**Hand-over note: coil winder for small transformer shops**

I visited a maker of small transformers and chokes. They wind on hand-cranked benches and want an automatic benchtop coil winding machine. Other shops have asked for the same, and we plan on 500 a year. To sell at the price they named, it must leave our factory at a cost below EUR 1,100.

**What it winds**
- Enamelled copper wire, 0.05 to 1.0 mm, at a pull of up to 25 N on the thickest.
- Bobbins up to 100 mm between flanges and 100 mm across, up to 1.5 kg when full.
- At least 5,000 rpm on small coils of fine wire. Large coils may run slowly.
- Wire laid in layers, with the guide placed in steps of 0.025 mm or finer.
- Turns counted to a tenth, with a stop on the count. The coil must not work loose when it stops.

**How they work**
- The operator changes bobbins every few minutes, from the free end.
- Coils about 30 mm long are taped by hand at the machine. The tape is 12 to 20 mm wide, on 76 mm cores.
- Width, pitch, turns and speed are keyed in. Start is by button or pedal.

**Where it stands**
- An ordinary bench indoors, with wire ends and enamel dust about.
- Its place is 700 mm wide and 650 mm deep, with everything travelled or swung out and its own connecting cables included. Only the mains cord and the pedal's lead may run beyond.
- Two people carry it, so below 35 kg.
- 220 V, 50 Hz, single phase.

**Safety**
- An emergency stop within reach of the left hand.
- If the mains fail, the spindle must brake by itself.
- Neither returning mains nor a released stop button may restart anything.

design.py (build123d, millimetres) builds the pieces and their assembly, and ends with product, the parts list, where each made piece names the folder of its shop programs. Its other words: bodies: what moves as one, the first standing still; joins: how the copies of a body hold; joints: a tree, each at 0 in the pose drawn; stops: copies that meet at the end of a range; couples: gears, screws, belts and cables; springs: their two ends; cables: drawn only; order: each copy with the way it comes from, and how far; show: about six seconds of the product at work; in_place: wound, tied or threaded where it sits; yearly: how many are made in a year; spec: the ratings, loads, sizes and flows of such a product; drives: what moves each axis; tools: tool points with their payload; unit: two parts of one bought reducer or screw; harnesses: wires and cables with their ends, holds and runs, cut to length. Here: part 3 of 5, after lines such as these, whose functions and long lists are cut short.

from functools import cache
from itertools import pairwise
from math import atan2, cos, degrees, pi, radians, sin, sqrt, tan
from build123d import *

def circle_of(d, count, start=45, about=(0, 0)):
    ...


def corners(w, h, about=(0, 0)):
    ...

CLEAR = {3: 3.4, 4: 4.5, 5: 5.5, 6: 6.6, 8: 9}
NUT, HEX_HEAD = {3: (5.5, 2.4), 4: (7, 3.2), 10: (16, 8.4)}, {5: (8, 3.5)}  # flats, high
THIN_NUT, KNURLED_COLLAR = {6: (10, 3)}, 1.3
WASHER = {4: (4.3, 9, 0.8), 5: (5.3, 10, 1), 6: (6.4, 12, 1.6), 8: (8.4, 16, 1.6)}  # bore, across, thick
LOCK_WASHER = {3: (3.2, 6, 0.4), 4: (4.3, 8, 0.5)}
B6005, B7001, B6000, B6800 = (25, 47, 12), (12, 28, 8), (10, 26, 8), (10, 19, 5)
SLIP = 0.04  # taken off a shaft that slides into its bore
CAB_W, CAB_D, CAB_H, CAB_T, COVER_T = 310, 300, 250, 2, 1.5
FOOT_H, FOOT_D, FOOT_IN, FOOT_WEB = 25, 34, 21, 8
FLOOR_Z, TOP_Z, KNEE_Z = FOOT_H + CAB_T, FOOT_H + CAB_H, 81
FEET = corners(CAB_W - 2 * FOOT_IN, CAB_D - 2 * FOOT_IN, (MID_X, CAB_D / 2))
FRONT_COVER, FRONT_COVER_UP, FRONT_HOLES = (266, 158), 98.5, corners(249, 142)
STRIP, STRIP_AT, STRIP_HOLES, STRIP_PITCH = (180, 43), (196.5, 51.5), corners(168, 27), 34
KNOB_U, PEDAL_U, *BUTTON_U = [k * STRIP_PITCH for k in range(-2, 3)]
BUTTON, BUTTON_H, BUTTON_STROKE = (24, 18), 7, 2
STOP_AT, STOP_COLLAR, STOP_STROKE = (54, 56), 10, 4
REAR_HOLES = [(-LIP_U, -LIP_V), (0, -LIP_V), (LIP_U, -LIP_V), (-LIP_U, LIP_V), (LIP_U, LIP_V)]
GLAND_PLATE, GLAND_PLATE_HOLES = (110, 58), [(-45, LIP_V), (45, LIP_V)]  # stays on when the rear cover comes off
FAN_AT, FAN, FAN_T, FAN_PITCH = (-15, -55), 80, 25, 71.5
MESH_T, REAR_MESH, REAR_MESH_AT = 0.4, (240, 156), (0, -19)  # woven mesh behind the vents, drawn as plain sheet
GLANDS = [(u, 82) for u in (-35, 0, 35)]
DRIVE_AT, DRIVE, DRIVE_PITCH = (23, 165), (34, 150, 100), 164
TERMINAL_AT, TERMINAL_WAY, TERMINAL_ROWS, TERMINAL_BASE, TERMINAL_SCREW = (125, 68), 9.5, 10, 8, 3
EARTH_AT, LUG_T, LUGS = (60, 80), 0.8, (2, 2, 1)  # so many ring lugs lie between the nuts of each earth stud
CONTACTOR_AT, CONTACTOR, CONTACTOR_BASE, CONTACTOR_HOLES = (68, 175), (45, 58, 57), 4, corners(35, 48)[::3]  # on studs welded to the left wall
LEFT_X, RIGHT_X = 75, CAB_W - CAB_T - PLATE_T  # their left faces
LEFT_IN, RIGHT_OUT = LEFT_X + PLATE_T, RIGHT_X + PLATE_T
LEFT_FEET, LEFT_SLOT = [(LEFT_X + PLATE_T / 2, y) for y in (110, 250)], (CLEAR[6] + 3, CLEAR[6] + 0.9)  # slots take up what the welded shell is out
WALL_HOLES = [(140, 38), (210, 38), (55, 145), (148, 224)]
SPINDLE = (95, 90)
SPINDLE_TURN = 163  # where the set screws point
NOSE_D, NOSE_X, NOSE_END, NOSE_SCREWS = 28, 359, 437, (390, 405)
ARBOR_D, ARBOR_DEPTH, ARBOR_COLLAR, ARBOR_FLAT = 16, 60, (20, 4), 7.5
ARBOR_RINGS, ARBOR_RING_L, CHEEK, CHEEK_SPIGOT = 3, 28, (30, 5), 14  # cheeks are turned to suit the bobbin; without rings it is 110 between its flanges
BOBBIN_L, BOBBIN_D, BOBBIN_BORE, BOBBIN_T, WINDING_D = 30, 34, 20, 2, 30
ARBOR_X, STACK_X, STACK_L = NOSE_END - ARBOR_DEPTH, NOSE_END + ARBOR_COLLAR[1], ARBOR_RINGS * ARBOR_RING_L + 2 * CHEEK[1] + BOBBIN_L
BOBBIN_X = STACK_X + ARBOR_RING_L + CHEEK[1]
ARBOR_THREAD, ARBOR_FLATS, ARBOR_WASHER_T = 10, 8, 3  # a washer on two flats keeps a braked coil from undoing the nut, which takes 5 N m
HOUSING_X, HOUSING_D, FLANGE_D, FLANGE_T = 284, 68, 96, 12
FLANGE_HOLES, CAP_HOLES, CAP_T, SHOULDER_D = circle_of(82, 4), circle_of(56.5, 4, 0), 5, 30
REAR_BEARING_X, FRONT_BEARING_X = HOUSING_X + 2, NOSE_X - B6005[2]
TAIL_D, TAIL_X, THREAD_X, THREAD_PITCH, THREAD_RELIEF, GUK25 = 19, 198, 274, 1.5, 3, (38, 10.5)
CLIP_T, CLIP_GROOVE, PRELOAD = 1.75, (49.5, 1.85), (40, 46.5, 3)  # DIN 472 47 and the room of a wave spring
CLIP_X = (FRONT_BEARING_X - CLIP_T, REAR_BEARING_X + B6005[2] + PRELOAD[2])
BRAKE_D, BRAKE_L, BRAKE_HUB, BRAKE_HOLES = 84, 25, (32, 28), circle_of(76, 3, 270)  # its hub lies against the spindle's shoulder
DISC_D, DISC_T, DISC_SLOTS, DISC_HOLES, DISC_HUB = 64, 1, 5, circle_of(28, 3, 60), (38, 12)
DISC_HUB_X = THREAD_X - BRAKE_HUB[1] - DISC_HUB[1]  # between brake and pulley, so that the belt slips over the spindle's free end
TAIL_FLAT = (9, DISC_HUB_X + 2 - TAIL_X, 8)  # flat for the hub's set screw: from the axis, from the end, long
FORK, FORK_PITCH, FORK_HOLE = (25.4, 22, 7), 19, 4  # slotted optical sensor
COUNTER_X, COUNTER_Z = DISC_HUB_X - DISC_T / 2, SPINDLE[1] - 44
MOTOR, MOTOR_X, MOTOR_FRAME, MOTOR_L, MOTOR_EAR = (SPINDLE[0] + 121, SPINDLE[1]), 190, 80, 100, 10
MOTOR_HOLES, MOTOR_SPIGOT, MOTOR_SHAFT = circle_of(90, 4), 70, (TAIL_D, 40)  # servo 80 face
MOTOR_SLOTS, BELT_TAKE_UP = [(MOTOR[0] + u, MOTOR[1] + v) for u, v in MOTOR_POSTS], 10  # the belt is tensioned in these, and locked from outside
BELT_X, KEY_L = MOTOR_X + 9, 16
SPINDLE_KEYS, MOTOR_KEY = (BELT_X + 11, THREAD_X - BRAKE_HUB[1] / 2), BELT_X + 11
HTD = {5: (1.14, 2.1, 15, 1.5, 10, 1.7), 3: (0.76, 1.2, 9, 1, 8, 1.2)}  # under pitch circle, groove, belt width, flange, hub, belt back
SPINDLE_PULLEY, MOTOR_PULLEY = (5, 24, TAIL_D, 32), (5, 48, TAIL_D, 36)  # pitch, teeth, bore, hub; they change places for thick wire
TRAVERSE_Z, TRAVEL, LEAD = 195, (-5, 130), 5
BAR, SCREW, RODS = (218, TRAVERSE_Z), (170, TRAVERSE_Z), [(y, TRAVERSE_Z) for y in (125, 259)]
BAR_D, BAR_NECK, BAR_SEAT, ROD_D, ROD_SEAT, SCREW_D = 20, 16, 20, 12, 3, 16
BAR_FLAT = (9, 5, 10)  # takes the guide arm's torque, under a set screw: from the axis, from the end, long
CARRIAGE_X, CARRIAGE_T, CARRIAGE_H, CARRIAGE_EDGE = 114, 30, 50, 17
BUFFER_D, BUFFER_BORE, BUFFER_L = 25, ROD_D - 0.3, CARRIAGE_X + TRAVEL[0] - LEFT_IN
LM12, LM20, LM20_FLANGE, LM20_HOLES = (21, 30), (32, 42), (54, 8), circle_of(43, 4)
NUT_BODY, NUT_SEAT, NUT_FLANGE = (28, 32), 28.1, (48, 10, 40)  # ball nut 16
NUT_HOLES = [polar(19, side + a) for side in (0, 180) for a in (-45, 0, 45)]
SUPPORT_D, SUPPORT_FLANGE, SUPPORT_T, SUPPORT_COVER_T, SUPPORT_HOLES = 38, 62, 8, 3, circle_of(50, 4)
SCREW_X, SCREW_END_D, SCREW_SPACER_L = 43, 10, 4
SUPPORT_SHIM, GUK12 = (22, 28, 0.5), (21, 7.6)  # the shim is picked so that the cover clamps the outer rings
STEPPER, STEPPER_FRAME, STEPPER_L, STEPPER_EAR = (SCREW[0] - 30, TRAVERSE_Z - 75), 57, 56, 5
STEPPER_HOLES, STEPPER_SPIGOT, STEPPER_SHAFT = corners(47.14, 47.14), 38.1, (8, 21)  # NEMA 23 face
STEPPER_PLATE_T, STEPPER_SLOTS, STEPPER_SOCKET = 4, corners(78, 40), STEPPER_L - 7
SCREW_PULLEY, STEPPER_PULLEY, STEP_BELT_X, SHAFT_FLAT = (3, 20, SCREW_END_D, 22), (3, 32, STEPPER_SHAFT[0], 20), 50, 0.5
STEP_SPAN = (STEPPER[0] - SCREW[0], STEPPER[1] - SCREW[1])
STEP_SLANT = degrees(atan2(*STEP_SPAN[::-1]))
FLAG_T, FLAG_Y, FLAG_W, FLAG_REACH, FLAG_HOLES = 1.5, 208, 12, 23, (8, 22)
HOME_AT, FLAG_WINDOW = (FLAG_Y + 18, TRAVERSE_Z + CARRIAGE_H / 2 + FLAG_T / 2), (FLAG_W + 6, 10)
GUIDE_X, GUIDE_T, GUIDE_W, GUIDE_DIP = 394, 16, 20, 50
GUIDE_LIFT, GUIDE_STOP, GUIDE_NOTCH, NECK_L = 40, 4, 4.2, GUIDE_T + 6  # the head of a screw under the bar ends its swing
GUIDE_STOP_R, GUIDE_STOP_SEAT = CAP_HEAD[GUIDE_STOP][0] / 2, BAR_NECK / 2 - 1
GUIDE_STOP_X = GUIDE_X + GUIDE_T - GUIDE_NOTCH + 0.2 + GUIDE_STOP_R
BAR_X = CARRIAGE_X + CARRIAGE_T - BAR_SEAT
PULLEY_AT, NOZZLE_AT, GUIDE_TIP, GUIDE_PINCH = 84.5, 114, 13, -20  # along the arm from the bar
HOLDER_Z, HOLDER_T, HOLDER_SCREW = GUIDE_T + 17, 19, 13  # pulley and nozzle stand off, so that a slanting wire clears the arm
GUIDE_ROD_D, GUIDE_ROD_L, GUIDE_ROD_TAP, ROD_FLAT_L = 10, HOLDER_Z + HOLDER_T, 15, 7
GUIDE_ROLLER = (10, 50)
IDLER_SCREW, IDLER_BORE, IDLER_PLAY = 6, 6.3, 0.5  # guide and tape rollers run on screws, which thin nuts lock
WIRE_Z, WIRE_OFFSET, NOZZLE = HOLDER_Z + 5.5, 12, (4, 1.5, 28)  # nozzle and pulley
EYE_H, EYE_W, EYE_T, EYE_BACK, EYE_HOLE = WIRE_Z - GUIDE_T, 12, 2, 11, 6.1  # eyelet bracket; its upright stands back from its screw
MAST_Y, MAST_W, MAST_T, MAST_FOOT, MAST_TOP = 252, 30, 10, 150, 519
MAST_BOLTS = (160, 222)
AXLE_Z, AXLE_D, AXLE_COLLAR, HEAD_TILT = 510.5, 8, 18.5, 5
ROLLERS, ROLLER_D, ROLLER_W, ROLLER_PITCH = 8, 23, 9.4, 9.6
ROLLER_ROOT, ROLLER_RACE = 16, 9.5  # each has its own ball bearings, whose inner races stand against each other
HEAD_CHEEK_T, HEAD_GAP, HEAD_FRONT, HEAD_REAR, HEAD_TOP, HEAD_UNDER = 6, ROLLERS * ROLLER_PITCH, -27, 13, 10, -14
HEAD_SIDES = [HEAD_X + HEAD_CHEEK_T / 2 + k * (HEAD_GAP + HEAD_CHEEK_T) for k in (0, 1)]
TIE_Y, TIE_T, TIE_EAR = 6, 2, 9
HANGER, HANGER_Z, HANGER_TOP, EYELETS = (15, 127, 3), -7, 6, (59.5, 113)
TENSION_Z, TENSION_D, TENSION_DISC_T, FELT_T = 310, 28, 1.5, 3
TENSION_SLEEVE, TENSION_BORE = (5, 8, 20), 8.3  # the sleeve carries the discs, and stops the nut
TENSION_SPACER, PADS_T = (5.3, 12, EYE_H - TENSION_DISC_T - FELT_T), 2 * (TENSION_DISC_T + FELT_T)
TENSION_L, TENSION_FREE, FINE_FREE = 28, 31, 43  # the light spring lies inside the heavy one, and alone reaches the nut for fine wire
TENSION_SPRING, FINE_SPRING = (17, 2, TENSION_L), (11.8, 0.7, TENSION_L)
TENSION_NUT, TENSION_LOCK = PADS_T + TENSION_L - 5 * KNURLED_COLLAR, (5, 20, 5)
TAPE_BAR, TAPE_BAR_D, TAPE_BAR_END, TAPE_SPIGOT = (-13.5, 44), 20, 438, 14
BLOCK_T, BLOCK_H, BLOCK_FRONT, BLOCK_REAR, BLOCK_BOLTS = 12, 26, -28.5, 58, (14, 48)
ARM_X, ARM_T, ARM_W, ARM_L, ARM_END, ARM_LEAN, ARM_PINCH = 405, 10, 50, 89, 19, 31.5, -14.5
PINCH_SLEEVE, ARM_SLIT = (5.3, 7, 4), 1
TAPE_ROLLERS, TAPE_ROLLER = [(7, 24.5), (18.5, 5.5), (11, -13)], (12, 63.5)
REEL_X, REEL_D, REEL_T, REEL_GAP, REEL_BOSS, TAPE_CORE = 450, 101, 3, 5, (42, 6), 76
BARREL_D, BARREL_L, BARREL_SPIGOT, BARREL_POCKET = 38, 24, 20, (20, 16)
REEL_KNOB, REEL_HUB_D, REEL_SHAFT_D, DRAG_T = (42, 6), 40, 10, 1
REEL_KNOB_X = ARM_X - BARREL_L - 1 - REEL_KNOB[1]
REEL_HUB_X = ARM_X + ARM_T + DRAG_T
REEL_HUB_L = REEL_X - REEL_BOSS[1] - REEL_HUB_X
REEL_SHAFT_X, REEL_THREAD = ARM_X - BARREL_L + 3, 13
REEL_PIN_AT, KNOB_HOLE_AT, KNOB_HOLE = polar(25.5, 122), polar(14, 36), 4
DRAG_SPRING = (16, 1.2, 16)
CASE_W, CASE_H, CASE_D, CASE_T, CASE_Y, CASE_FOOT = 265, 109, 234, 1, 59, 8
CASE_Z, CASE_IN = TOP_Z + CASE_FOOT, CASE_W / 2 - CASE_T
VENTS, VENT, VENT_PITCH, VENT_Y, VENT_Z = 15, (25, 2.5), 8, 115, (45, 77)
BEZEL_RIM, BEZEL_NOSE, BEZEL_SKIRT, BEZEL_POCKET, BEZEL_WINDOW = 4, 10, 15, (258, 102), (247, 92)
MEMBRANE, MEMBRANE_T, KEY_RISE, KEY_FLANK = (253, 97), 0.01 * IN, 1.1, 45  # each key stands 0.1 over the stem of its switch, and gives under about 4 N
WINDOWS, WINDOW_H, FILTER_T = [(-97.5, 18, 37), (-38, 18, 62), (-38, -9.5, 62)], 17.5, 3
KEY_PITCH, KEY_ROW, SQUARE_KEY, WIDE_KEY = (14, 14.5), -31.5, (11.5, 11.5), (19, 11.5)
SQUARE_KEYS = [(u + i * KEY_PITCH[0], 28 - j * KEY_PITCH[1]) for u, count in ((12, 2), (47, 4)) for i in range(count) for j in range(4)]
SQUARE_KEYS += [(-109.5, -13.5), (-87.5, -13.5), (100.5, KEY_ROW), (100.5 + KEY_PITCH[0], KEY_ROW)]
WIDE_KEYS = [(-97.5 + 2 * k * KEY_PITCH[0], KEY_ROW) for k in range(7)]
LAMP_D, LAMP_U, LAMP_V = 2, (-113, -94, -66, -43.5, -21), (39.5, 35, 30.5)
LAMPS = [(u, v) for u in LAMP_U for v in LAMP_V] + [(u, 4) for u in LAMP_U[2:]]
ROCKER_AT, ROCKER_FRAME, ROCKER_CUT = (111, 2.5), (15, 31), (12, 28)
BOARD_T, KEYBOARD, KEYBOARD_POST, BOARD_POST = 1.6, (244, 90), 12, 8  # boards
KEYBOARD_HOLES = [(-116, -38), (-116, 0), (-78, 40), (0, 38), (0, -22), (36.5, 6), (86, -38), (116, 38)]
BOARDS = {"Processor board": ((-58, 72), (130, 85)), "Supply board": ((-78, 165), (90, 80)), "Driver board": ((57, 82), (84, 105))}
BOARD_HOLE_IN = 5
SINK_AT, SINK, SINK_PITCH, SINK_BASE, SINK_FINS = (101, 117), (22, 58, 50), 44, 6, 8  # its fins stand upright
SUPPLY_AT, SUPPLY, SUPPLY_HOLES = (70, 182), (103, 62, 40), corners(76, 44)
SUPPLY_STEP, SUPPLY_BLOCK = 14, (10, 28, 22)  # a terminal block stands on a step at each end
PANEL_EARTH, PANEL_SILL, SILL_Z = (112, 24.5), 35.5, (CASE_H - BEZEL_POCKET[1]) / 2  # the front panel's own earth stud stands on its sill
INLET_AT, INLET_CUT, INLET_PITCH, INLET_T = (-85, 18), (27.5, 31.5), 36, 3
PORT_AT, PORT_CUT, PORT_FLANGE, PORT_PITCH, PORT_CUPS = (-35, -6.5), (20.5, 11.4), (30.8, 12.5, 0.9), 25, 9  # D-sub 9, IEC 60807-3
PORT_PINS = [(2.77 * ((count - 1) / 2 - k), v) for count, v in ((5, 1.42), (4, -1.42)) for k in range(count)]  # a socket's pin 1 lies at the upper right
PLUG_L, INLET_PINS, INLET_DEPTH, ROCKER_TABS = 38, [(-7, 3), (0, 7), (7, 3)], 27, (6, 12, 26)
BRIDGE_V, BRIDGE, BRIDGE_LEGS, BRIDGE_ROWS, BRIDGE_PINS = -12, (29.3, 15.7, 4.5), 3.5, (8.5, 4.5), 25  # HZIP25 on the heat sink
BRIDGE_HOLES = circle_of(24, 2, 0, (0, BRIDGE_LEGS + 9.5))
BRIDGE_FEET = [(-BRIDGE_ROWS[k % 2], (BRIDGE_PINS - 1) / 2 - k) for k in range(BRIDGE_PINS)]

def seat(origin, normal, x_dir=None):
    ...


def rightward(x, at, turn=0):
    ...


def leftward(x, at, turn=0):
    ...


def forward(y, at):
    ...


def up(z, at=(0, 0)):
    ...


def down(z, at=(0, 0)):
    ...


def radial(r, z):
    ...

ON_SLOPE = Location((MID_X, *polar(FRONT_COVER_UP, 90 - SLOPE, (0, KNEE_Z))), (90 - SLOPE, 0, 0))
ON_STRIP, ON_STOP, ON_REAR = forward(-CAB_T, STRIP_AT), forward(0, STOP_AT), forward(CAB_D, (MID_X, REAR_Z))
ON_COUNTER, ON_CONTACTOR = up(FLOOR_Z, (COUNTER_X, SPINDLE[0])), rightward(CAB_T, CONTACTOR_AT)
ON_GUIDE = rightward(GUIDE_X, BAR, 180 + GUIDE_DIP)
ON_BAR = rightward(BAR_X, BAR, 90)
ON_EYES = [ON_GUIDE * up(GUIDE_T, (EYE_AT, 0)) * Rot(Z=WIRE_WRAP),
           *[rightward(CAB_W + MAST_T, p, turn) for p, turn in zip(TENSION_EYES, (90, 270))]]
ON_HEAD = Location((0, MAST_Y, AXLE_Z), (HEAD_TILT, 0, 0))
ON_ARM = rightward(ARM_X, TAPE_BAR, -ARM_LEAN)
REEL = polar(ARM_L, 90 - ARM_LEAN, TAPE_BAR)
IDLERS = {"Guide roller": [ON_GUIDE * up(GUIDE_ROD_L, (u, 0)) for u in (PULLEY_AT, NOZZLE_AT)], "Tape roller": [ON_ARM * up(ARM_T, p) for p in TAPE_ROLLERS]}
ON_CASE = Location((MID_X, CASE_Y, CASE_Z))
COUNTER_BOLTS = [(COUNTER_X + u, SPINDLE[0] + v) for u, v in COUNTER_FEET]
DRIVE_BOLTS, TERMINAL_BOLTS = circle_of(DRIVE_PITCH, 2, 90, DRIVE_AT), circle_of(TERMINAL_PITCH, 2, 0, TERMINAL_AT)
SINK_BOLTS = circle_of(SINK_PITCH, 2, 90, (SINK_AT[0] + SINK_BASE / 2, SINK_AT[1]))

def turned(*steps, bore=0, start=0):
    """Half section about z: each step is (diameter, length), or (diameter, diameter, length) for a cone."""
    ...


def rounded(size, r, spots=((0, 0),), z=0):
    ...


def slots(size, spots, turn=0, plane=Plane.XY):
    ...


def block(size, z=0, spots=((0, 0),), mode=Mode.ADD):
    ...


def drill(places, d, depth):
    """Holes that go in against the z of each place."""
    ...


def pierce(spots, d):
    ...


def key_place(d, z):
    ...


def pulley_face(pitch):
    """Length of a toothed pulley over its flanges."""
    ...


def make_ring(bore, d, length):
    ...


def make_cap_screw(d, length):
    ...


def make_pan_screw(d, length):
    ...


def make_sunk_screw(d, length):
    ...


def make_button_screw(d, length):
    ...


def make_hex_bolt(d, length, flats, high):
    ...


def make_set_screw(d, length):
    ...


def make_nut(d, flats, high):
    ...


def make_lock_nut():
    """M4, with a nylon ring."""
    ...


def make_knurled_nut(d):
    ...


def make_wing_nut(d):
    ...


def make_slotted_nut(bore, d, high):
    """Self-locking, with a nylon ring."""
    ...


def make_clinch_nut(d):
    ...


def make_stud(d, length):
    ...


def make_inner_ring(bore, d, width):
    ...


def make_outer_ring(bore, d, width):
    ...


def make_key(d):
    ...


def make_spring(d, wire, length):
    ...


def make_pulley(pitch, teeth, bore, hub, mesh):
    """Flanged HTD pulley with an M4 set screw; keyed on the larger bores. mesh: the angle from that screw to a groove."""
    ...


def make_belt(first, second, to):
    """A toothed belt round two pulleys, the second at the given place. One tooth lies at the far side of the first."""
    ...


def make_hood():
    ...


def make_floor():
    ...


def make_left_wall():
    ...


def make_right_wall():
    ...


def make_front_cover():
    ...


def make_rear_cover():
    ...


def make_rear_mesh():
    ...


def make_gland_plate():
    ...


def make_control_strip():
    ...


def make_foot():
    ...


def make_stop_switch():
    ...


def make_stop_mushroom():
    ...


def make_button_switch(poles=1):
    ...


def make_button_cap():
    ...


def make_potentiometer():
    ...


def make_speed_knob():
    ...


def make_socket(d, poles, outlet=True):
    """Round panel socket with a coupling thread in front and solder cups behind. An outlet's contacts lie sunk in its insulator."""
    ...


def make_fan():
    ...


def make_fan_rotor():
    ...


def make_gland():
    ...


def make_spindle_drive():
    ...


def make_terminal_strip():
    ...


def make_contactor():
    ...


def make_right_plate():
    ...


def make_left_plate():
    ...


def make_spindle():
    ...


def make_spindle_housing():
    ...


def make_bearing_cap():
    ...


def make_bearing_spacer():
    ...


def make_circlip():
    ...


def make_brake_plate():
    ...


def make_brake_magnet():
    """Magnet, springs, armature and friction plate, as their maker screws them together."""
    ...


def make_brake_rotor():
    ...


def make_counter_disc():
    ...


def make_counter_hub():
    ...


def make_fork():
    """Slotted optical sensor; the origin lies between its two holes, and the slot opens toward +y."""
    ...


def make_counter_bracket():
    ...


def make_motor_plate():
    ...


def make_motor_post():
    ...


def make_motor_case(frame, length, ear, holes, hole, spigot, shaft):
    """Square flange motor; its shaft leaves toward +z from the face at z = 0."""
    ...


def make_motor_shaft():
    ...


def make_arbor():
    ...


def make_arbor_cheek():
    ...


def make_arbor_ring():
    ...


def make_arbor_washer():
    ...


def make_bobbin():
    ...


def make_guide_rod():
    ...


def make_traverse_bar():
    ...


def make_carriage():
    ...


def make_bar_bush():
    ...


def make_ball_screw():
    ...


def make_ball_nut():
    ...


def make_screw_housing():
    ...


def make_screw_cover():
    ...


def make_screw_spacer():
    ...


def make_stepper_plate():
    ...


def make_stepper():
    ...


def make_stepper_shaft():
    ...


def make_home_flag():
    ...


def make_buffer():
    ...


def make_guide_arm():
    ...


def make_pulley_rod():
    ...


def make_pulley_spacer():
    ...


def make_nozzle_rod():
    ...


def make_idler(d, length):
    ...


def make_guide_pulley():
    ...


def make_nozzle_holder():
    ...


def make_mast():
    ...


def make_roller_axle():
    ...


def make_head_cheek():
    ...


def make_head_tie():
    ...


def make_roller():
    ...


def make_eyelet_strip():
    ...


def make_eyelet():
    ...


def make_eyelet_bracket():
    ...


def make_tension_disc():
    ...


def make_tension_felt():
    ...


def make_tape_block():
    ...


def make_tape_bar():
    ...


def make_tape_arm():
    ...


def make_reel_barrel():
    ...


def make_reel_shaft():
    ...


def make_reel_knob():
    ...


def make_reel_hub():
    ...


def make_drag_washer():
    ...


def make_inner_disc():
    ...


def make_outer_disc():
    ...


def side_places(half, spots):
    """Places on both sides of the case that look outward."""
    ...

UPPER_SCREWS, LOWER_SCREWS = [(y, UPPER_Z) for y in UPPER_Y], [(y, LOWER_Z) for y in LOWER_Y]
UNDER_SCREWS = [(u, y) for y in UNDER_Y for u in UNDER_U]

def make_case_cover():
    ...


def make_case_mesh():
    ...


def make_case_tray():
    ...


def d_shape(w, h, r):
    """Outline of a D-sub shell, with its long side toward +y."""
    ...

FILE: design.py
def emboss(z, mode):
    """The 35 keys as they rise from the membrane's back (z = 0) or from its face."""
    less = MEMBRANE_T - z
    for (w, h), spots in ((SQUARE_KEY, SQUARE_KEYS), (WIDE_KEY, WIDE_KEYS)):
        extrude(rounded((w - less, h - less), 1.5 - less / 2, spots, z), KEY_RISE, taper=KEY_FLANK, mode=mode)


def make_membrane():
    with BuildPart() as membrane:
        extrude(rounded(MEMBRANE, 1), MEMBRANE_T)
        emboss(MEMBRANE_T, Mode.ADD)
        emboss(0, Mode.SUBTRACT)
        with BuildSketch():
            for u, v, wide in WINDOWS:
                with Locations((u, v)):
                    RectangleRounded(wide, WINDOW_H, 1)
            with Locations(ROCKER_AT):
                RectangleRounded(ROCKER_CUT[0] + 1, ROCKER_CUT[1] + 1, 1)
            with Locations(*LAMPS):
                Circle(LAMP_D / 2)
        extrude(amount=MEMBRANE_T, mode=Mode.SUBTRACT)
    return membrane.part


@cache
def make_filter(wide):
    with BuildPart() as pane:
        extrude(rounded((wide + 3, WINDOW_H + 3), 0.5), FILTER_T)
    return pane.part


def make_power_switch():
    w, h = ROCKER_CUT
    with BuildPart() as switch:
        extrude(rounded(ROCKER_FRAME, 1), 2)
        block((w - 0.2, h - 0.2, 18), -18)
        block((w - 2, h - 6, 10), -8, mode=Mode.SUBTRACT)
        block((w, 1.4, 12), -13, circle_of(h - 3.2, 2, 90), Mode.SUBTRACT)
        with BuildSketch(Plane.YZ):  # snap barbs
            Polygon((h / 2 - 0.1, -MEMBRANE_T - CASE_T), (h / 2 - 0.1, -7), (h / 2 + 0.5, -MEMBRANE_T - CASE_T), align=None)
            mirror(about=Plane.YZ)
        extrude(amount=3, both=True)
        block((0.8, 4.8, 8), -ROCKER_TABS[2], corners(*ROCKER_TABS[:2]))
    return switch.part


def make_power_rocker():
    with BuildPart() as rocker:
        with BuildSketch(Plane.YZ):
            Polygon((-9, -3), (9, -3), (10, 3), (0, 4), (-9, 6.5), align=None)
        extrude(amount=ROCKER_CUT[0] / 2 - 1.1, both=True)
    return rocker.part


def make_keyboard():
    with BuildPart() as board:
        extrude(rounded(KEYBOARD, 2), BOARD_T)
        extrude(rounded((30, ROCKER_CUT[1] + 6), 2, [(ROCKER_AT[0] + 6, ROCKER_AT[1])]), BOARD_T, mode=Mode.SUBTRACT)
        pierce(KEYBOARD_HOLES, 3.2)
    return board.part


def make_board(name):
    w, d = BOARDS[name][1]
    with BuildPart() as board:
        extrude(rounded((w, d), 2), BOARD_T)
        pierce(corners(w - 2 * BOARD_HOLE_IN, d - 2 * BOARD_HOLE_IN), 3.2)
    return board.part


def make_heat_sink():
    w, length, high = SINK
    with BuildPart() as heat_sink:
        with BuildSketch():
            Rectangle(SINK_BASE, length, align=(Align.MIN, Align.CENTER))
            with GridLocations(0, (length - 2) / (SINK_FINS - 1), 1, SINK_FINS):
                Rectangle(w, 2, align=(Align.MIN, Align.CENTER))
        extrude(amount=high)
        drill([down(0, (u - SINK_AT[0], v - SINK_AT[1])) for u, v in SINK_BOLTS], 3, 10)
        drill([leftward(0, (BRIDGE_V + v, BOARD_POST + BOARD_T + z - CASE_T)) for v, z in BRIDGE_HOLES], 3, SINK_BASE)
    return heat_sink.part


def make_stepper_bridge():
    """Stands on the board at z = 0, with its back at x = 0."""
    wide, high, thick = BRIDGE
    with BuildPart() as chip:
        block((thick, wide, high), BRIDGE_LEGS, [(-thick / 2, 0)])
        block((0.4, 0.5, 2), 0, BRIDGE_FEET)
        for row in BRIDGE_ROWS:
            block((row - 2.1, 0.5, 0.4), 2, [((u - 2.5) / 2, v) for u, v in BRIDGE_FEET if u == -row])
        block((0.4, 0.5, BRIDGE_LEGS - 2), 2, [(-2.5, v) for _, v in BRIDGE_FEET])
        drill([rightward(0, p) for p in BRIDGE_HOLES], CLEAR[3], thick)
    return chip.part


def make_power_supply():
    w, deep, high = SUPPLY
    with BuildPart() as supply:
        block((w, deep, 8))
        block((w - 2 * SUPPLY_STEP, deep, high))
        block(SUPPLY_BLOCK, 0, circle_of(w - SUPPLY_STEP, 2, 0))
        extrude(slots((deep - 16, 3), [(u, 0) for u in range(-28, 29, 7)], 90, Plane.XY.offset(high)), -1, mode=Mode.SUBTRACT)  # vents
        drill([down(0, p) for p in SUPPLY_HOLES], 3, 6)
    return supply.part


def make_mains_inlet():  # IEC 60320 C14 with fuse drawer
    with BuildPart() as inlet:
        extrude(rounded((INLET_PITCH + 8, INLET_CUT[1] + 3), 4), INLET_T)
        extrude(rounded((INLET_CUT[0] - 0.4, INLET_CUT[1] - 0.4), 2), -19)
        extrude(rounded((24.5, 16.5), 3, [(0, 5)], INLET_T), -17, mode=Mode.SUBTRACT)
        block((2, 4, INLET_DEPTH + 1), -INLET_DEPTH, INLET_PINS)
        block((22, 8, 1), INLET_T, [(0, -10)])
        pierce(circle_of(INLET_PITCH, 2, 0), CLEAR[3])
    return inlet.part


def make_serial_socket():  # D-sub 9 with solder cups
    *flange, t = PORT_FLANGE
    with BuildPart() as socket:
        extrude(rounded(flange, 1), -t)
        extrude(d_shape(17, 7.9, 2.5), 6)
        extrude(d_shape(19, 10, 2.5), -t - 4)
        drill([up(6, p) for p in PORT_PINS], 1.1, 5)
        with Locations(*[up(-PORT_CUPS, p) for p in PORT_PINS]):
            Cylinder(0.7, PORT_CUPS - t, align=(Align.CENTER, Align.CENTER, Align.MIN))
        pierce(circle_of(PORT_PITCH, 2, 0), 3.1)
    return socket.part


@cache
def make_jack_post():
    with BuildPart() as post:
        add(make_hex_bolt(3, 6, 4.8, 4.8))
        drill([up(4.8)], 2.5, 4)
    return post.part


@cache
def make_case_foot():
    with BuildPart() as foot:
        revolve(turned((16.8, 20, CASE_FOOT), start=-CASE_FOOT))
    return foot.part


if __name__ == "__main__":
    def on_spindle(x):
        return rightward(x, SPINDLE, SPINDLE_TURN)

    def hub_screw(place, pulley, cut=0):
        pitch, _, bore, _ = pulley
        return place * radial(bore / 2 - cut + 6, pulley_face(pitch) + HTD[pitch][4] / 2) * make_set_screw(4, 6)

    def rod_screw(u, z, cut=SHAFT_FLAT):
        return ON_GUIDE * forward(cut - GUIDE_ROD_D / 2 - 8, (u, z)) * make_cap_screw(4, 8)

    about_spindle, about_motor, about_screw, about_bar, about_stepper = (rightward(0, at) for at in (SPINDLE, MOTOR, SCREW, BAR, STEPPER))
    screw_pulley_at = leftward(STEP_BELT_X + pulley_face(3), SCREW)
    flag_at, home_at = up(TRAVERSE_Z + CARRIAGE_H / 2, (CARRIAGE_X, FLAG_Y)), rightward(LEFT_IN, HOME_AT, 90)
    counter_at, fork_holes = forward(SPINDLE[0], (COUNTER_X, COUNTER_Z)), circle_of(FORK_PITCH, 2, 0)
    guide_pulley_at = ON_GUIDE * up(WIRE_Z, (PULLEY_AT, 0))
    hangers = [ON_HEAD * forward(HEAD_FRONT, (x, HANGER_Z)) for x in HEAD_SIDES]
    tension_at, brake_at = rightward(CAB_W + MAST_T + TENSION_SPACER[2], (MAST_Y, TENSION_Z)), leftward(THREAD_X, SPINDLE)
    pinch_at = ON_GUIDE * forward(-GUIDE_W / 2, (GUIDE_PINCH, GUIDE_T / 2))
    roller_places = [ON_HEAD * rightward(sum(HEAD_SIDES) / 2 + (k - (ROLLERS - 1) / 2) * ROLLER_PITCH, (0, 0)) for k in range(ROLLERS)]
    ring_places = [on_spindle(STACK_X + k * ARBOR_RING_L + (BOBBIN_L + 2 * CHEEK[1]) * (k > 0)) for k in range(ARBOR_RINGS)]
    spring_seat_x = ARM_X - BARREL_L + BARREL_POCKET[1] - DRAG_T
    fan_holes = corners(FAN_PITCH, FAN_PITCH, FAN_AT)
    case_nuts = [*side_places(BEZEL_POCKET[0] / 2, UPPER_SCREWS[:1]), *[down(SILL_Z, p) for p in UNDER_SCREWS[:2]],
                 *side_places(CASE_IN, UPPER_SCREWS[1:]), *[down(CASE_T, p) for p in UNDER_SCREWS[2:]], *side_places(CASE_IN, LOWER_SCREWS)]
    case_screws = [ON_CASE * place for place in side_places(CASE_W / 2, UPPER_SCREWS + LOWER_SCREWS)]
    bridge_at = ON_CASE * up(BOARD_POST + BOARD_T, (SINK_AT[0], SINK_AT[1] + BRIDGE_V))
    washer, idler_at = {d: make_ring(*size) for d, size in WASHER.items()}, up(THIN_NUT[IDLER_SCREW][1] + IDLER_PLAY / 2)

    assembly = Compound(children=[
        Location() * make_floor(),  # Cabinet floor-1
        Location() * make_hood(),  # Cabinet hood-1
        rightward(0, (0, 0)) * make_left_wall(),  # Left wall-1
        rightward(RIGHT_OUT, (0, 0)) * make_right_wall(),  # Right wall-1
        *[up(FLOOR_Z, p) * make_clinch_nut(6) for p in FEET],  # Floor nut M6
        *[down(FOOT_H, p) * make_clinch_nut(4) for p in COUNTER_BOLTS + DRIVE_BOLTS + TERMINAL_BOLTS],  # Floor nut M4
        *[ON_REAR * up(COVER_T + CAB_T, p) * make_clinch_nut(4) for p in REAR_HOLES + GLAND_PLATE_HOLES],  # Lip nut
        *[ON_SLOPE * down(-CAB_T, p) * make_clinch_nut(4) for p in FRONT_HOLES],  # Hood nut
        *[ON_STRIP * down(-2 * CAB_T, p) * make_clinch_nut(4) for p in STRIP_HOLES],  # Hood nut
        leftward(RIGHT_OUT, (BLOCK_BOLTS[0], TAPE_BAR[1])) * make_clinch_nut(6),  # Wall nut-1
        up(FOOT_H, EARTH_AT) * make_stud(4, 15),  # Earth stud-1
        up(FLOOR_Z, EARTH_AT) * make_nut(4, *NUT[4]),  # Earth nut-1
        *[up(0, p) * make_foot() for p in FEET],  # Foot
        *[down(FOOT_H - FOOT_WEB, p) * washer[6] for p in FEET],  # Foot washer
        *[down(FOOT_H - FOOT_WEB - WASHER[6][2], p) * make_cap_screw(6, 16) for p in FEET],  # Foot screw
        ON_SLOPE * make_front_cover(),  # Front cover-1
        *[ON_SLOPE * up(COVER_T, p) * make_ring(*LOCK_WASHER[4]) for p in FRONT_HOLES],  # Cover earth washer
        *[ON_SLOPE * up(COVER_T + LOCK_WASHER[4][2], p) * make_pan_screw(4, 8) for p in FRONT_HOLES],  # Front cover screw
        ON_REAR * make_rear_cover(),  # Rear cover-1
        *[ON_REAR * down(0, p) * make_ring(*LOCK_WASHER[4]) for p in REAR_HOLES + GLAND_PLATE_HOLES],  # Cover earth washer
        *[ON_REAR * down(-LOCK_WASHER[4][2], p) * make_pan_screw(4, 8) for p in REAR_HOLES],  # Rear cover screw
        ON_REAR * up(COVER_T) * make_rear_mesh(),  # Rear mesh-1
        ON_REAR * up(COVER_T + MESH_T, FAN_AT) * make_fan(),  # Fan-1
        ON_REAR * up(COVER_T + MESH_T, FAN_AT) * make_fan_rotor(),  # Fan rotor-1
        *[ON_REAR * down(0, p) * make_pan_screw(4, 35) for p in fan_holes],  # Fan screw
        *[ON_REAR * up(COVER_T + MESH_T + FAN_T, p) * make_lock_nut() for p in fan_holes],  # Fan nut
        ON_REAR * make_gland_plate(),  # Gland plate-1
        *[ON_REAR * down(-LOCK_WASHER[4][2], p) * make_pan_screw(4, 8) for p in GLAND_PLATE_HOLES],  # Gland plate screw
        *[ON_REAR * down(0, p) * make_gland() for p in GLANDS],  # Gland
        *[ON_REAR * up(COVER_T, p) * make_nut(16, 20, 5) for p in GLANDS],  # Gland nut
        ON_STRIP * up(-CAB_T) * make_control_strip(),  # Control strip-1
        *[ON_STRIP * up(0, p) * make_pan_screw(4, 8) for p in STRIP_HOLES],  # Strip screw
        ON_STRIP * up(-CAB_T, (KNOB_U, 0)) * make_potentiometer(),  # Potentiometer-1
        ON_STRIP * up(-6, (KNOB_U, 0)) * make_stud(6, 18.5),  # Potentiometer shaft-1
        ON_STRIP * up(0, (KNOB_U, 0)) * make_nut(7, 10, 2),  # Potentiometer nut-1
        ON_STRIP * up(0.5, (KNOB_U, 0)) * make_speed_knob(),  # Speed knob-1
        ON_STRIP * up(0, (PEDAL_U, 0)) * make_socket(12, 2, outlet=False),  # Pedal socket-1
        ON_STRIP * down(-CAB_T, (PEDAL_U, 0)) * make_nut(12, 15, 3),  # Pedal socket nut-1
        ON_STRIP * up(0, (BUTTON_U[0], 0)) * make_button_switch(poles=2),  # Reset switch-1
        ON_STRIP * up(0, (BUTTON_U[1], 0)) * make_button_switch(),  # Start switch-1
        ON_STRIP * up(0, (BUTTON_U[2], 0)) * make_button_switch(),  # Stop switch-1
        ON_STRIP * up(1 + BUTTON_STROKE, (BUTTON_U[0], 0)) * make_button_cap(),  # Reset button-1
        ON_STRIP * up(1 + BUTTON_STROKE, (BUTTON_U[1], 0)) * make_button_cap(),  # Start button-1
        ON_STRIP * up(1 + BUTTON_STROKE, (BUTTON_U[2], 0)) * make_button_cap(),  # Stop button-1
        *[ON_STRIP * down(-CAB_T, (u, 0)) * make_nut(16, 18, 4) for u in BUTTON_U],  # Switch nut
        ON_STOP * make_stop_switch(),  # Emergency switch-1
        ON_STOP * up(STOP_COLLAR + STOP_STROKE) * make_stop_mushroom(),  # Emergency button-1
        ON_STOP * down(-CAB_T) * make_nut(22, 26, 6),  # Emergency switch nut-1
        up(FLOOR_Z, DRIVE_AT) * make_spindle_drive(),  # Spindle drive-1
        *[up(FLOOR_Z + 2, p) * make_pan_screw(4, 8) for p in DRIVE_BOLTS],  # Drive screw
        up(FLOOR_Z, TERMINAL_AT) * make_terminal_strip(),  # Terminal strip-1
        *[up(FLOOR_Z + TERMINAL_BASE, p) * make_cap_screw(4, 12) for p in TERMINAL_BOLTS],  # Terminal strip screw
        *[ON_CONTACTOR * up(0, p) * make_stud(4, 12) for p in CONTACTOR_HOLES],  # Contactor stud
        ON_CONTACTOR * make_contactor(),  # Contactor-1
        *[ON_CONTACTOR * up(CONTACTOR_BASE, p) * make_lock_nut() for p in CONTACTOR_HOLES],  # Contactor nut

        rightward(RIGHT_X, (0, 0)) * make_right_plate(),  # Right plate-1
        rightward(LEFT_X, (0, 0)) * make_left_plate(),  # Left plate-1
        *[rightward(CAB_W, p) * make_cap_screw(6, 12) for p in WALL_HOLES],  # Right plate screw
        *[down(FOOT_H, p) * washer[6] for p in LEFT_FEET],  # Left plate washer
        *[down(FOOT_H - WASHER[6][2], p) * make_cap_screw(6, 12) for p in LEFT_FEET],  # Left plate screw
        *[rightward(LEFT_IN - ROD_SEAT, p) * make_guide_rod() for p in RODS],  # Guide rod
        *[leftward(LEFT_X, p) * make_sunk_screw(6, 16) for p in RODS],  # Rod screw
        *[rightward(RIGHT_OUT, p) * make_sunk_screw(6, 16) for p in RODS],  # Rod screw
        *[rightward(x, p) * make_buffer() for x in (LEFT_IN, RIGHT_X - BUFFER_L) for p in RODS],  # Buffer
        rightward(CARRIAGE_X, SCREW) * make_carriage(),  # Carriage-1
        *[rightward(CARRIAGE_X, p) * make_ring(ROD_D + SLIP, *LM12) for p in RODS],  # Carriage bush
        *[rightward(CARRIAGE_X, p, turn) * radial(LM12[0] / 2 + 6, CARRIAGE_T / 2) * make_set_screw(4, 6) for p, turn in zip(RODS, (180, 0))],  # Bush set screw
        rightward(SCREW_X, SCREW) * make_ball_screw(),  # Ball screw-1
        rightward(CARRIAGE_X, SCREW) * make_ball_nut(),  # Ball nut-1
        *[about_screw * down(CARRIAGE_X - NUT_FLANGE[1], p) * make_button_screw(5, 20) for p in NUT_HOLES],  # Ball nut screw
        rightward(LEFT_X, SCREW) * make_screw_housing(),  # Support housing-1
        *[rightward(LEFT_X + k * B7001[2], SCREW) * make_outer_ring(*B7001) for k in (0, 1)],  # Support outer ring
        *[rightward(LEFT_X + k * B7001[2], SCREW) * make_inner_ring(*B7001) for k in (0, 1)],  # Support inner ring
        rightward(LEFT_X + 2 * B7001[2], SCREW) * make_ring(*SUPPORT_SHIM),  # Support shim-1
        leftward(LEFT_X, SCREW) * make_screw_cover(),  # Support cover-1
        *[about_screw * down(LEFT_X - SUPPORT_COVER_T, p) * make_cap_screw(4, 20) for p in SUPPORT_HOLES],  # Support screw
        leftward(LEFT_X, SCREW) * make_screw_spacer(),  # Support spacer-1
        leftward(LEFT_X - SCREW_SPACER_L, SCREW) * make_slotted_nut(B7001[0], *GUK12),  # Support nut-1
        rightward(RIGHT_X, SCREW) * make_outer_ring(*B6000),  # End outer ring-1
        rightward(RIGHT_X, SCREW) * make_inner_ring(*B6000),  # End inner ring-1
        screw_pulley_at * make_pulley(*SCREW_PULLEY, -STEP_SLANT),  # Screw pulley-1
        hub_screw(screw_pulley_at, SCREW_PULLEY, SHAFT_FLAT),  # Hub screw-1
        leftward(LEFT_X, STEPPER) * make_stepper_plate(),  # Stepper plate-1
        *[about_stepper * down(LEFT_X - STEPPER_PLATE_T, p) * washer[4] for p in STEPPER_SLOTS],  # Stepper plate washer
        *[about_stepper * down(LEFT_X - STEPPER_PLATE_T - WASHER[4][2], p) * make_cap_screw(4, 12) for p in STEPPER_SLOTS],  # Stepper plate screw
        leftward(LEFT_X, STEPPER) * make_stepper(),  # Stepper-1
        leftward(LEFT_X, STEPPER) * make_stepper_shaft(),  # Stepper shaft-1
        *[about_stepper * up(LEFT_X + STEPPER_EAR, p) * make_cap_screw(4, 10) for p in STEPPER_HOLES],  # Stepper screw
        rightward(STEP_BELT_X, STEPPER) * make_pulley(*STEPPER_PULLEY, STEP_SLANT),  # Stepper pulley-1
        hub_screw(rightward(STEP_BELT_X, STEPPER), STEPPER_PULLEY, SHAFT_FLAT),  # Hub screw-2
        rightward(STEP_BELT_X, SCREW) * make_belt(SCREW_PULLEY, STEPPER_PULLEY, STEP_SPAN),  # Traverse belt-1
        flag_at * make_home_flag(),  # Home flag-1
        *[flag_at * up(FLAG_T, (u, 0)) * make_pan_screw(3, 8) for u in FLAG_HOLES],  # Flag screw
        home_at * make_fork(),  # Home sensor-1
        *[home_at * up(FORK[2], p) * make_cap_screw(3, 12) for p in fork_holes],  # Home sensor screw
        rightward(RIGHT_X, BAR) * make_bar_bush(),  # Bar bush-1
        *[about_bar * down(RIGHT_X - LM20_FLANGE[1], p) * make_cap_screw(5, 16) for p in LM20_HOLES],  # Bar bush screw
        ON_BAR * make_traverse_bar(),  # Traverse bar-1

        ON_BAR * radial(BAR_FLAT[0] + 16, BAR_SEAT / 2) * make_set_screw(6, 16),  # Bar set screw-1
        ON_BAR * leftward(-GUIDE_STOP_SEAT, (0, GUIDE_STOP_X - BAR_X)) * make_cap_screw(GUIDE_STOP, 8),  # Guide stop screw-1
        leftward(CARRIAGE_X, BAR) * make_cap_screw(8, 25),  # Traverse bar screw-1

        on_spindle(TAIL_X) * make_spindle(),  # Spindle-1
        rightward(HOUSING_X, SPINDLE) * make_spindle_housing(),  # Spindle housing-1
        *[about_spindle * up(RIGHT_OUT + FLANGE_T, p) * make_cap_screw(6, 20) for p in FLANGE_HOLES],  # Housing screw
        *[rightward(x, SPINDLE) * make_outer_ring(*B6005) for x in (FRONT_BEARING_X, REAR_BEARING_X)],  # Spindle outer ring
        *[rightward(x, SPINDLE) * make_inner_ring(*B6005) for x in (FRONT_BEARING_X, REAR_BEARING_X)],  # Spindle inner ring
        leftward(FRONT_BEARING_X, SPINDLE) * make_bearing_spacer(),  # Bearing spacer-1
        *[rightward(x, SPINDLE) * make_circlip() for x in CLIP_X],  # Circlip
        leftward(CLIP_X[1], SPINDLE) * make_ring(*PRELOAD),  # Wave spring-1
        leftward(REAR_BEARING_X, SPINDLE, SPINDLE_TURN) * make_slotted_nut(B6005[0], *GUK25),  # Spindle nut-1
        rightward(NOSE_X, SPINDLE) * make_bearing_cap(),  # Bearing cap-1
        *[about_spindle * up(NOSE_X + CAP_T, p) * make_sunk_screw(4, 12) for p in CAP_HOLES],  # Bearing cap screw
        leftward(HOUSING_X, SPINDLE) * make_brake_plate(),  # Brake plate-1
        *[brake_at * up(0, p) * make_sunk_screw(4, 20) for p in CAP_HOLES],  # Brake plate screw
        brake_at * make_brake_magnet(),  # Brake magnet-1
        *[brake_at * up(BRAKE_L, p) * make_cap_screw(4, 35) for p in BRAKE_HOLES],  # Brake screw
        on_spindle(THREAD_X) * Rot(Y=180) * make_brake_rotor(),  # Brake rotor-1
        *[on_spindle(0) * key_place(TAIL_D, x) * make_key(TAIL_D) for x in SPINDLE_KEYS],  # Spindle key
        on_spindle(BELT_X) * make_pulley(*SPINDLE_PULLEY, -SPINDLE_TURN),  # Spindle pulley-1
        hub_screw(on_spindle(BELT_X), SPINDLE_PULLEY),  # Hub screw-3
        on_spindle(DISC_HUB_X) * make_counter_hub(),  # Counter hub-1
        on_spindle(DISC_HUB_X) * radial(TAIL_FLAT[0] + 10, DISC_HUB[1] / 2) * make_set_screw(4, 10),  # Counter hub screw-1
        on_spindle(DISC_HUB_X - DISC_T) * make_counter_disc(),  # Counter disc-1
        *[on_spindle(DISC_HUB_X) * down(-DISC_T, p) * make_pan_screw(3, 8) for p in DISC_HOLES],  # Counter disc screw
        ON_COUNTER * make_counter_bracket(),  # Counter bracket-1
        *[up(FLOOR_Z + CAB_T, p) * make_pan_screw(4, 8) for p in COUNTER_BOLTS],  # Counter bracket screw
        *[counter_at * up(z) * make_fork() for z in (CAB_T / 2, -CAB_T / 2 - FORK[2])],  # Counter sensor
        *[counter_at * up(CAB_T / 2 + FORK[2], p) * make_cap_screw(3, 20) for p in fork_holes],  # Counter sensor screw
        *[counter_at * down(-CAB_T / 2 - FORK[2], p) * make_nut(3, *NUT[3]) for p in fork_holes],  # Counter sensor nut
        rightward(MOTOR_X, MOTOR) * make_motor_plate(),  # Motor plate-1
        *[leftward(RIGHT_X, p) * make_motor_post() for p in MOTOR_SLOTS],  # Motor post
        *[leftward(MOTOR_X, p) * make_cap_screw(8, 25) for p in MOTOR_SLOTS],  # Motor plate screw
        *[rightward(CAB_W, p) * washer[8] for p in MOTOR_SLOTS],  # Motor post washer
        *[rightward(CAB_W + WASHER[8][2], p) * make_cap_screw(8, 30) for p in MOTOR_SLOTS],  # Motor post screw
        rightward(MOTOR_X, MOTOR) * make_motor_case(MOTOR_FRAME, MOTOR_L, MOTOR_EAR, MOTOR_HOLES, CLEAR[6], (MOTOR_SPIGOT, 3), MOTOR_SHAFT[0]),  # Motor-1
        rightward(MOTOR_X, MOTOR) * make_motor_shaft(),  # Motor shaft-1
        *[about_motor * down(MOTOR_X - MOTOR_EAR, p) * make_cap_screw(6, 16) for p in MOTOR_HOLES],  # Motor screw
        about_motor * key_place(MOTOR_SHAFT[0], MOTOR_KEY) * make_key(MOTOR_SHAFT[0]),  # Motor key-1
        rightward(BELT_X, MOTOR) * make_pulley(*MOTOR_PULLEY, 180 / MOTOR_PULLEY[1]),  # Motor pulley-1
        hub_screw(rightward(BELT_X, MOTOR), MOTOR_PULLEY),  # Hub screw-4
        rightward(BELT_X, SPINDLE) * make_belt(SPINDLE_PULLEY, MOTOR_PULLEY, (MOTOR[0] - SPINDLE[0], 0)),  # Spindle belt-1
        on_spindle(ARBOR_X) * make_arbor(),  # Arbor-1
        *[on_spindle(x) * radial(ARBOR_FLAT + 6, 0) * make_set_screw(6, 6) for x in NOSE_SCREWS],  # Nose screw
        *[place * make_arbor_ring() for place in ring_places],  # Arbor ring
        *[place * make_arbor_cheek() for place in (rightward(BOBBIN_X, SPINDLE), leftward(BOBBIN_X + BOBBIN_L, SPINDLE))],  # Loose cheek
        on_spindle(BOBBIN_X) * make_bobbin(),  # Bobbin-1
        on_spindle(BOBBIN_X + BOBBIN_T) * make_ring(BOBBIN_BORE + 2 * BOBBIN_T, WINDING_D, BOBBIN_L - 2 * BOBBIN_T),  # Winding-1
        on_spindle(STACK_X + STACK_L) * make_arbor_washer(),  # Arbor washer-1
        on_spindle(STACK_X + STACK_L + ARBOR_WASHER_T) * make_nut(ARBOR_THREAD, *NUT[ARBOR_THREAD]),  # Arbor nut-1

        ON_GUIDE * make_guide_arm(),  # Guide arm-1
        pinch_at * down(-GUIDE_W) * make_hex_bolt(5, 30, *HEX_HEAD[5]),  # Guide clamp screw-1
        pinch_at * washer[5],  # Guide clamp washer-1
        pinch_at * up(WASHER[5][2]) * Rot(Z=90) * make_wing_nut(5),  # Guide clamp nut-1
        ON_GUIDE * up(0, (PULLEY_AT, 0)) * make_pulley_rod(),  # Pulley rod-1
        ON_GUIDE * up(0, (NOZZLE_AT, 0)) * Rot(Z=-90) * make_nozzle_rod(),  # Nozzle rod-1
        *[rod_screw(*p) for p in ((PULLEY_AT, GUIDE_T / 2, 0), (NOZZLE_AT, GUIDE_T / 2), (NOZZLE_AT, HOLDER_Z + HOLDER_SCREW))],  # Guide lock screw
        guide_pulley_at * make_guide_pulley(),  # Guide pulley-1
        guide_pulley_at * up(-B6800[2] / 2) * make_outer_ring(*B6800),  # Pulley outer ring-1
        guide_pulley_at * up(-B6800[2] / 2) * make_inner_ring(*B6800),  # Pulley inner ring-1
        ON_GUIDE * up(GUIDE_T, (PULLEY_AT, 0)) * make_pulley_spacer(),  # Pulley spacer-1
        ON_GUIDE * up(HOLDER_Z, (NOZZLE_AT, 0)) * make_nozzle_holder(),  # Nozzle holder-1
        ON_GUIDE * rightward(NOZZLE_AT - 10, (WIRE_OFFSET, WIRE_Z)) * make_ring(NOZZLE[1], NOZZLE[0], NOZZLE[2]),  # Nozzle-1
        *[place * make_nut(IDLER_SCREW, *THIN_NUT[IDLER_SCREW]) for place in IDLERS["Guide roller"]],  # Guide roller nut
        *[place * idler_at * make_idler(*GUIDE_ROLLER) for place in IDLERS["Guide roller"]],  # Guide roller
        *[place * idler_at * up(GUIDE_ROLLER[1] + IDLER_PLAY / 2) * make_cap_screw(IDLER_SCREW, 65) for place in IDLERS["Guide roller"]],  # Guide roller screw

        rightward(CAB_W, (MAST_Y, MAST_FOOT)) * make_mast(),  # Mast-1
        *[rightward(CAB_W + MAST_T, (MAST_Y, z)) * make_cap_screw(6, 20) for z in MAST_BOLTS],  # Mast screw
        rightward(CAB_W + MAST_T, (MAST_Y, AXLE_Z), 90) * make_roller_axle(),  # Roller axle-1
        *[ON_HEAD * rightward(x, (0, 0)) * make_head_cheek() for x in HEAD_SIDES],  # Head cheek
        *[ON_HEAD * rightward(x, (0, 0)) * radial((AXLE_D - SLIP) / 2 + 8, 0) * make_set_screw(3, 8) for x in HEAD_SIDES],  # Head set screw
        *[place * make_roller() for place in roller_places],  # Roller
        *[place * up(-ROLLER_PITCH / 2) * make_ring(AXLE_D, ROLLER_RACE, ROLLER_PITCH) for place in roller_places],  # Roller race
        ON_HEAD * up(HEAD_UNDER - TIE_T, (sum(HEAD_SIDES) / 2, 0)) * make_head_tie(),  # Head tie-1
        *[ON_HEAD * down(HEAD_UNDER - TIE_T, (x, TIE_Y)) * make_cap_screw(4, 8) for x in HEAD_SIDES],  # Head tie screw
        *[place * make_eyelet_strip() for place in hangers],  # Eyelet strip
        *[place * up(HANGER[2]) * make_pan_screw(4, 10) for place in hangers],  # Eyelet strip screw
        *[place * up(HANGER[2], (0, -v)) * make_eyelet() for place in hangers for v in EYELETS],  # Eyelet
        *[place * make_eyelet_bracket() for place in ON_EYES],  # Eyelet bracket
        *[place * up(EYE_T) * make_cap_screw(4, 10) for place in ON_EYES],  # Eyelet bracket screw
        *[place * leftward(-EYE_BACK, (0, EYE_H)) * make_eyelet() for place in ON_EYES],  # Eyelet
        tension_at * down(-TENSION_SPACER[2] - MAST_T) * make_hex_bolt(5, 90, *HEX_HEAD[5]),  # Tension stud-1
        tension_at * down(0) * make_ring(*TENSION_SPACER),  # Tension spacer-1
        tension_at * make_ring(*TENSION_SLEEVE),  # Tension sleeve-1
        *[tension_at * up(z) * make_tension_disc() for z in (0, PADS_T - TENSION_DISC_T)],  # Tension disc
        *[tension_at * up(TENSION_DISC_T + k * FELT_T) * make_tension_felt() for k in (0, 1)],  # Tension felt
        tension_at * up(PADS_T) * make_spring(*TENSION_SPRING),  # Tension spring-1
        tension_at * up(PADS_T) * make_spring(*FINE_SPRING),  # Fine spring-1
        tension_at * up(TENSION_NUT) * make_knurled_nut(5),  # Tension nut-1
        tension_at * up(PADS_T + TENSION_L + 5) * make_ring(*TENSION_LOCK),  # Tension lock nut-1

        rightward(CAB_W, TAPE_BAR) * make_tape_block(),  # Tape block-1
        *[rightward(CAB_W + BLOCK_T, (y, TAPE_BAR[1])) * make_cap_screw(6, 20) for y in BLOCK_BOLTS],  # Tape block screw
        rightward(CAB_W, TAPE_BAR, 180) * make_tape_bar(),  # Tape bar-1
        rightward(CAB_W, TAPE_BAR, 180) * radial(TAPE_SPIGOT / 2 - 1 + 12, BLOCK_T / 2) * make_cap_screw(6, 12),  # Tape bar screw-1
        ON_ARM * make_tape_arm(),  # Tape arm-1
        ON_ARM * forward(-ARM_END, (ARM_PINCH, ARM_T / 2)) * make_ring(*PINCH_SLEEVE),  # Tape clamp sleeve-1
        ON_ARM * forward(-ARM_END - PINCH_SLEEVE[2], (ARM_PINCH, ARM_T / 2)) * make_cap_screw(5, 30),  # Tape clamp screw-1
        *[place * make_nut(IDLER_SCREW, *THIN_NUT[IDLER_SCREW]) for place in IDLERS["Tape roller"]],  # Tape roller nut
        *[place * idler_at * make_idler(*TAPE_ROLLER) for place in IDLERS["Tape roller"]],  # Tape roller
        *[place * idler_at * up(TAPE_ROLLER[1] + IDLER_PLAY / 2) * make_cap_screw(IDLER_SCREW, 75) for place in IDLERS["Tape roller"]],  # Tape roller screw
        rightward(ARM_X, REEL) * make_reel_barrel(),  # Reel barrel-1
        ON_ARM * seat((0, ARM_L + (BARREL_SPIGOT - SLIP) / 2 + 12, ARM_T / 2), (0, 1, 0)) * make_cap_screw(4, 12),  # Barrel screw-1
        rightward(REEL_SHAFT_X, REEL) * make_reel_shaft(),  # Reel shaft-1
        rightward(REEL_KNOB_X, REEL) * make_reel_knob(),  # Reel knob-1
        leftward(REEL_KNOB_X, REEL) * make_nut(6, *THIN_NUT[6]),  # Reel lock nut-1
        leftward(spring_seat_x, REEL) * make_spring(*DRAG_SPRING),  # Drag spring-1
        *[rightward(x, REEL) * make_drag_washer() for x in (spring_seat_x, ARM_X + ARM_T)],  # Drag washer
        rightward(REEL_HUB_X, REEL, -30) * make_reel_hub(),  # Reel hub-1
        rightward(REEL_HUB_X, REEL, -30) * radial((REEL_SHAFT_D - SLIP) / 2 + 12, REEL_HUB_L / 2) * make_set_screw(5, 12),  # Reel hub screw-1
        rightward(REEL_X, REEL) * make_inner_disc(),  # Inner disc-1
        rightward(REEL_X + REEL_T + REEL_GAP, REEL) * make_outer_disc(),  # Outer disc-1
        rightward(REEL_X, REEL) * down(0, REEL_PIN_AT) * make_pan_screw(4, 45),  # Reel pin-1
        rightward(REEL_X + 2 * REEL_T + REEL_GAP, REEL) * make_knurled_nut(REEL_SHAFT_D),  # Reel nut-1

        ON_CASE * make_case_tray(),  # Controller tray-1
        ON_CASE * make_case_cover(),  # Controller cover-1
        *[ON_CASE * place * make_case_mesh() for place in side_places(CASE_IN - MESH_T, [(VENT_Y, sum(VENT_Z) / 2)])],  # Controller mesh
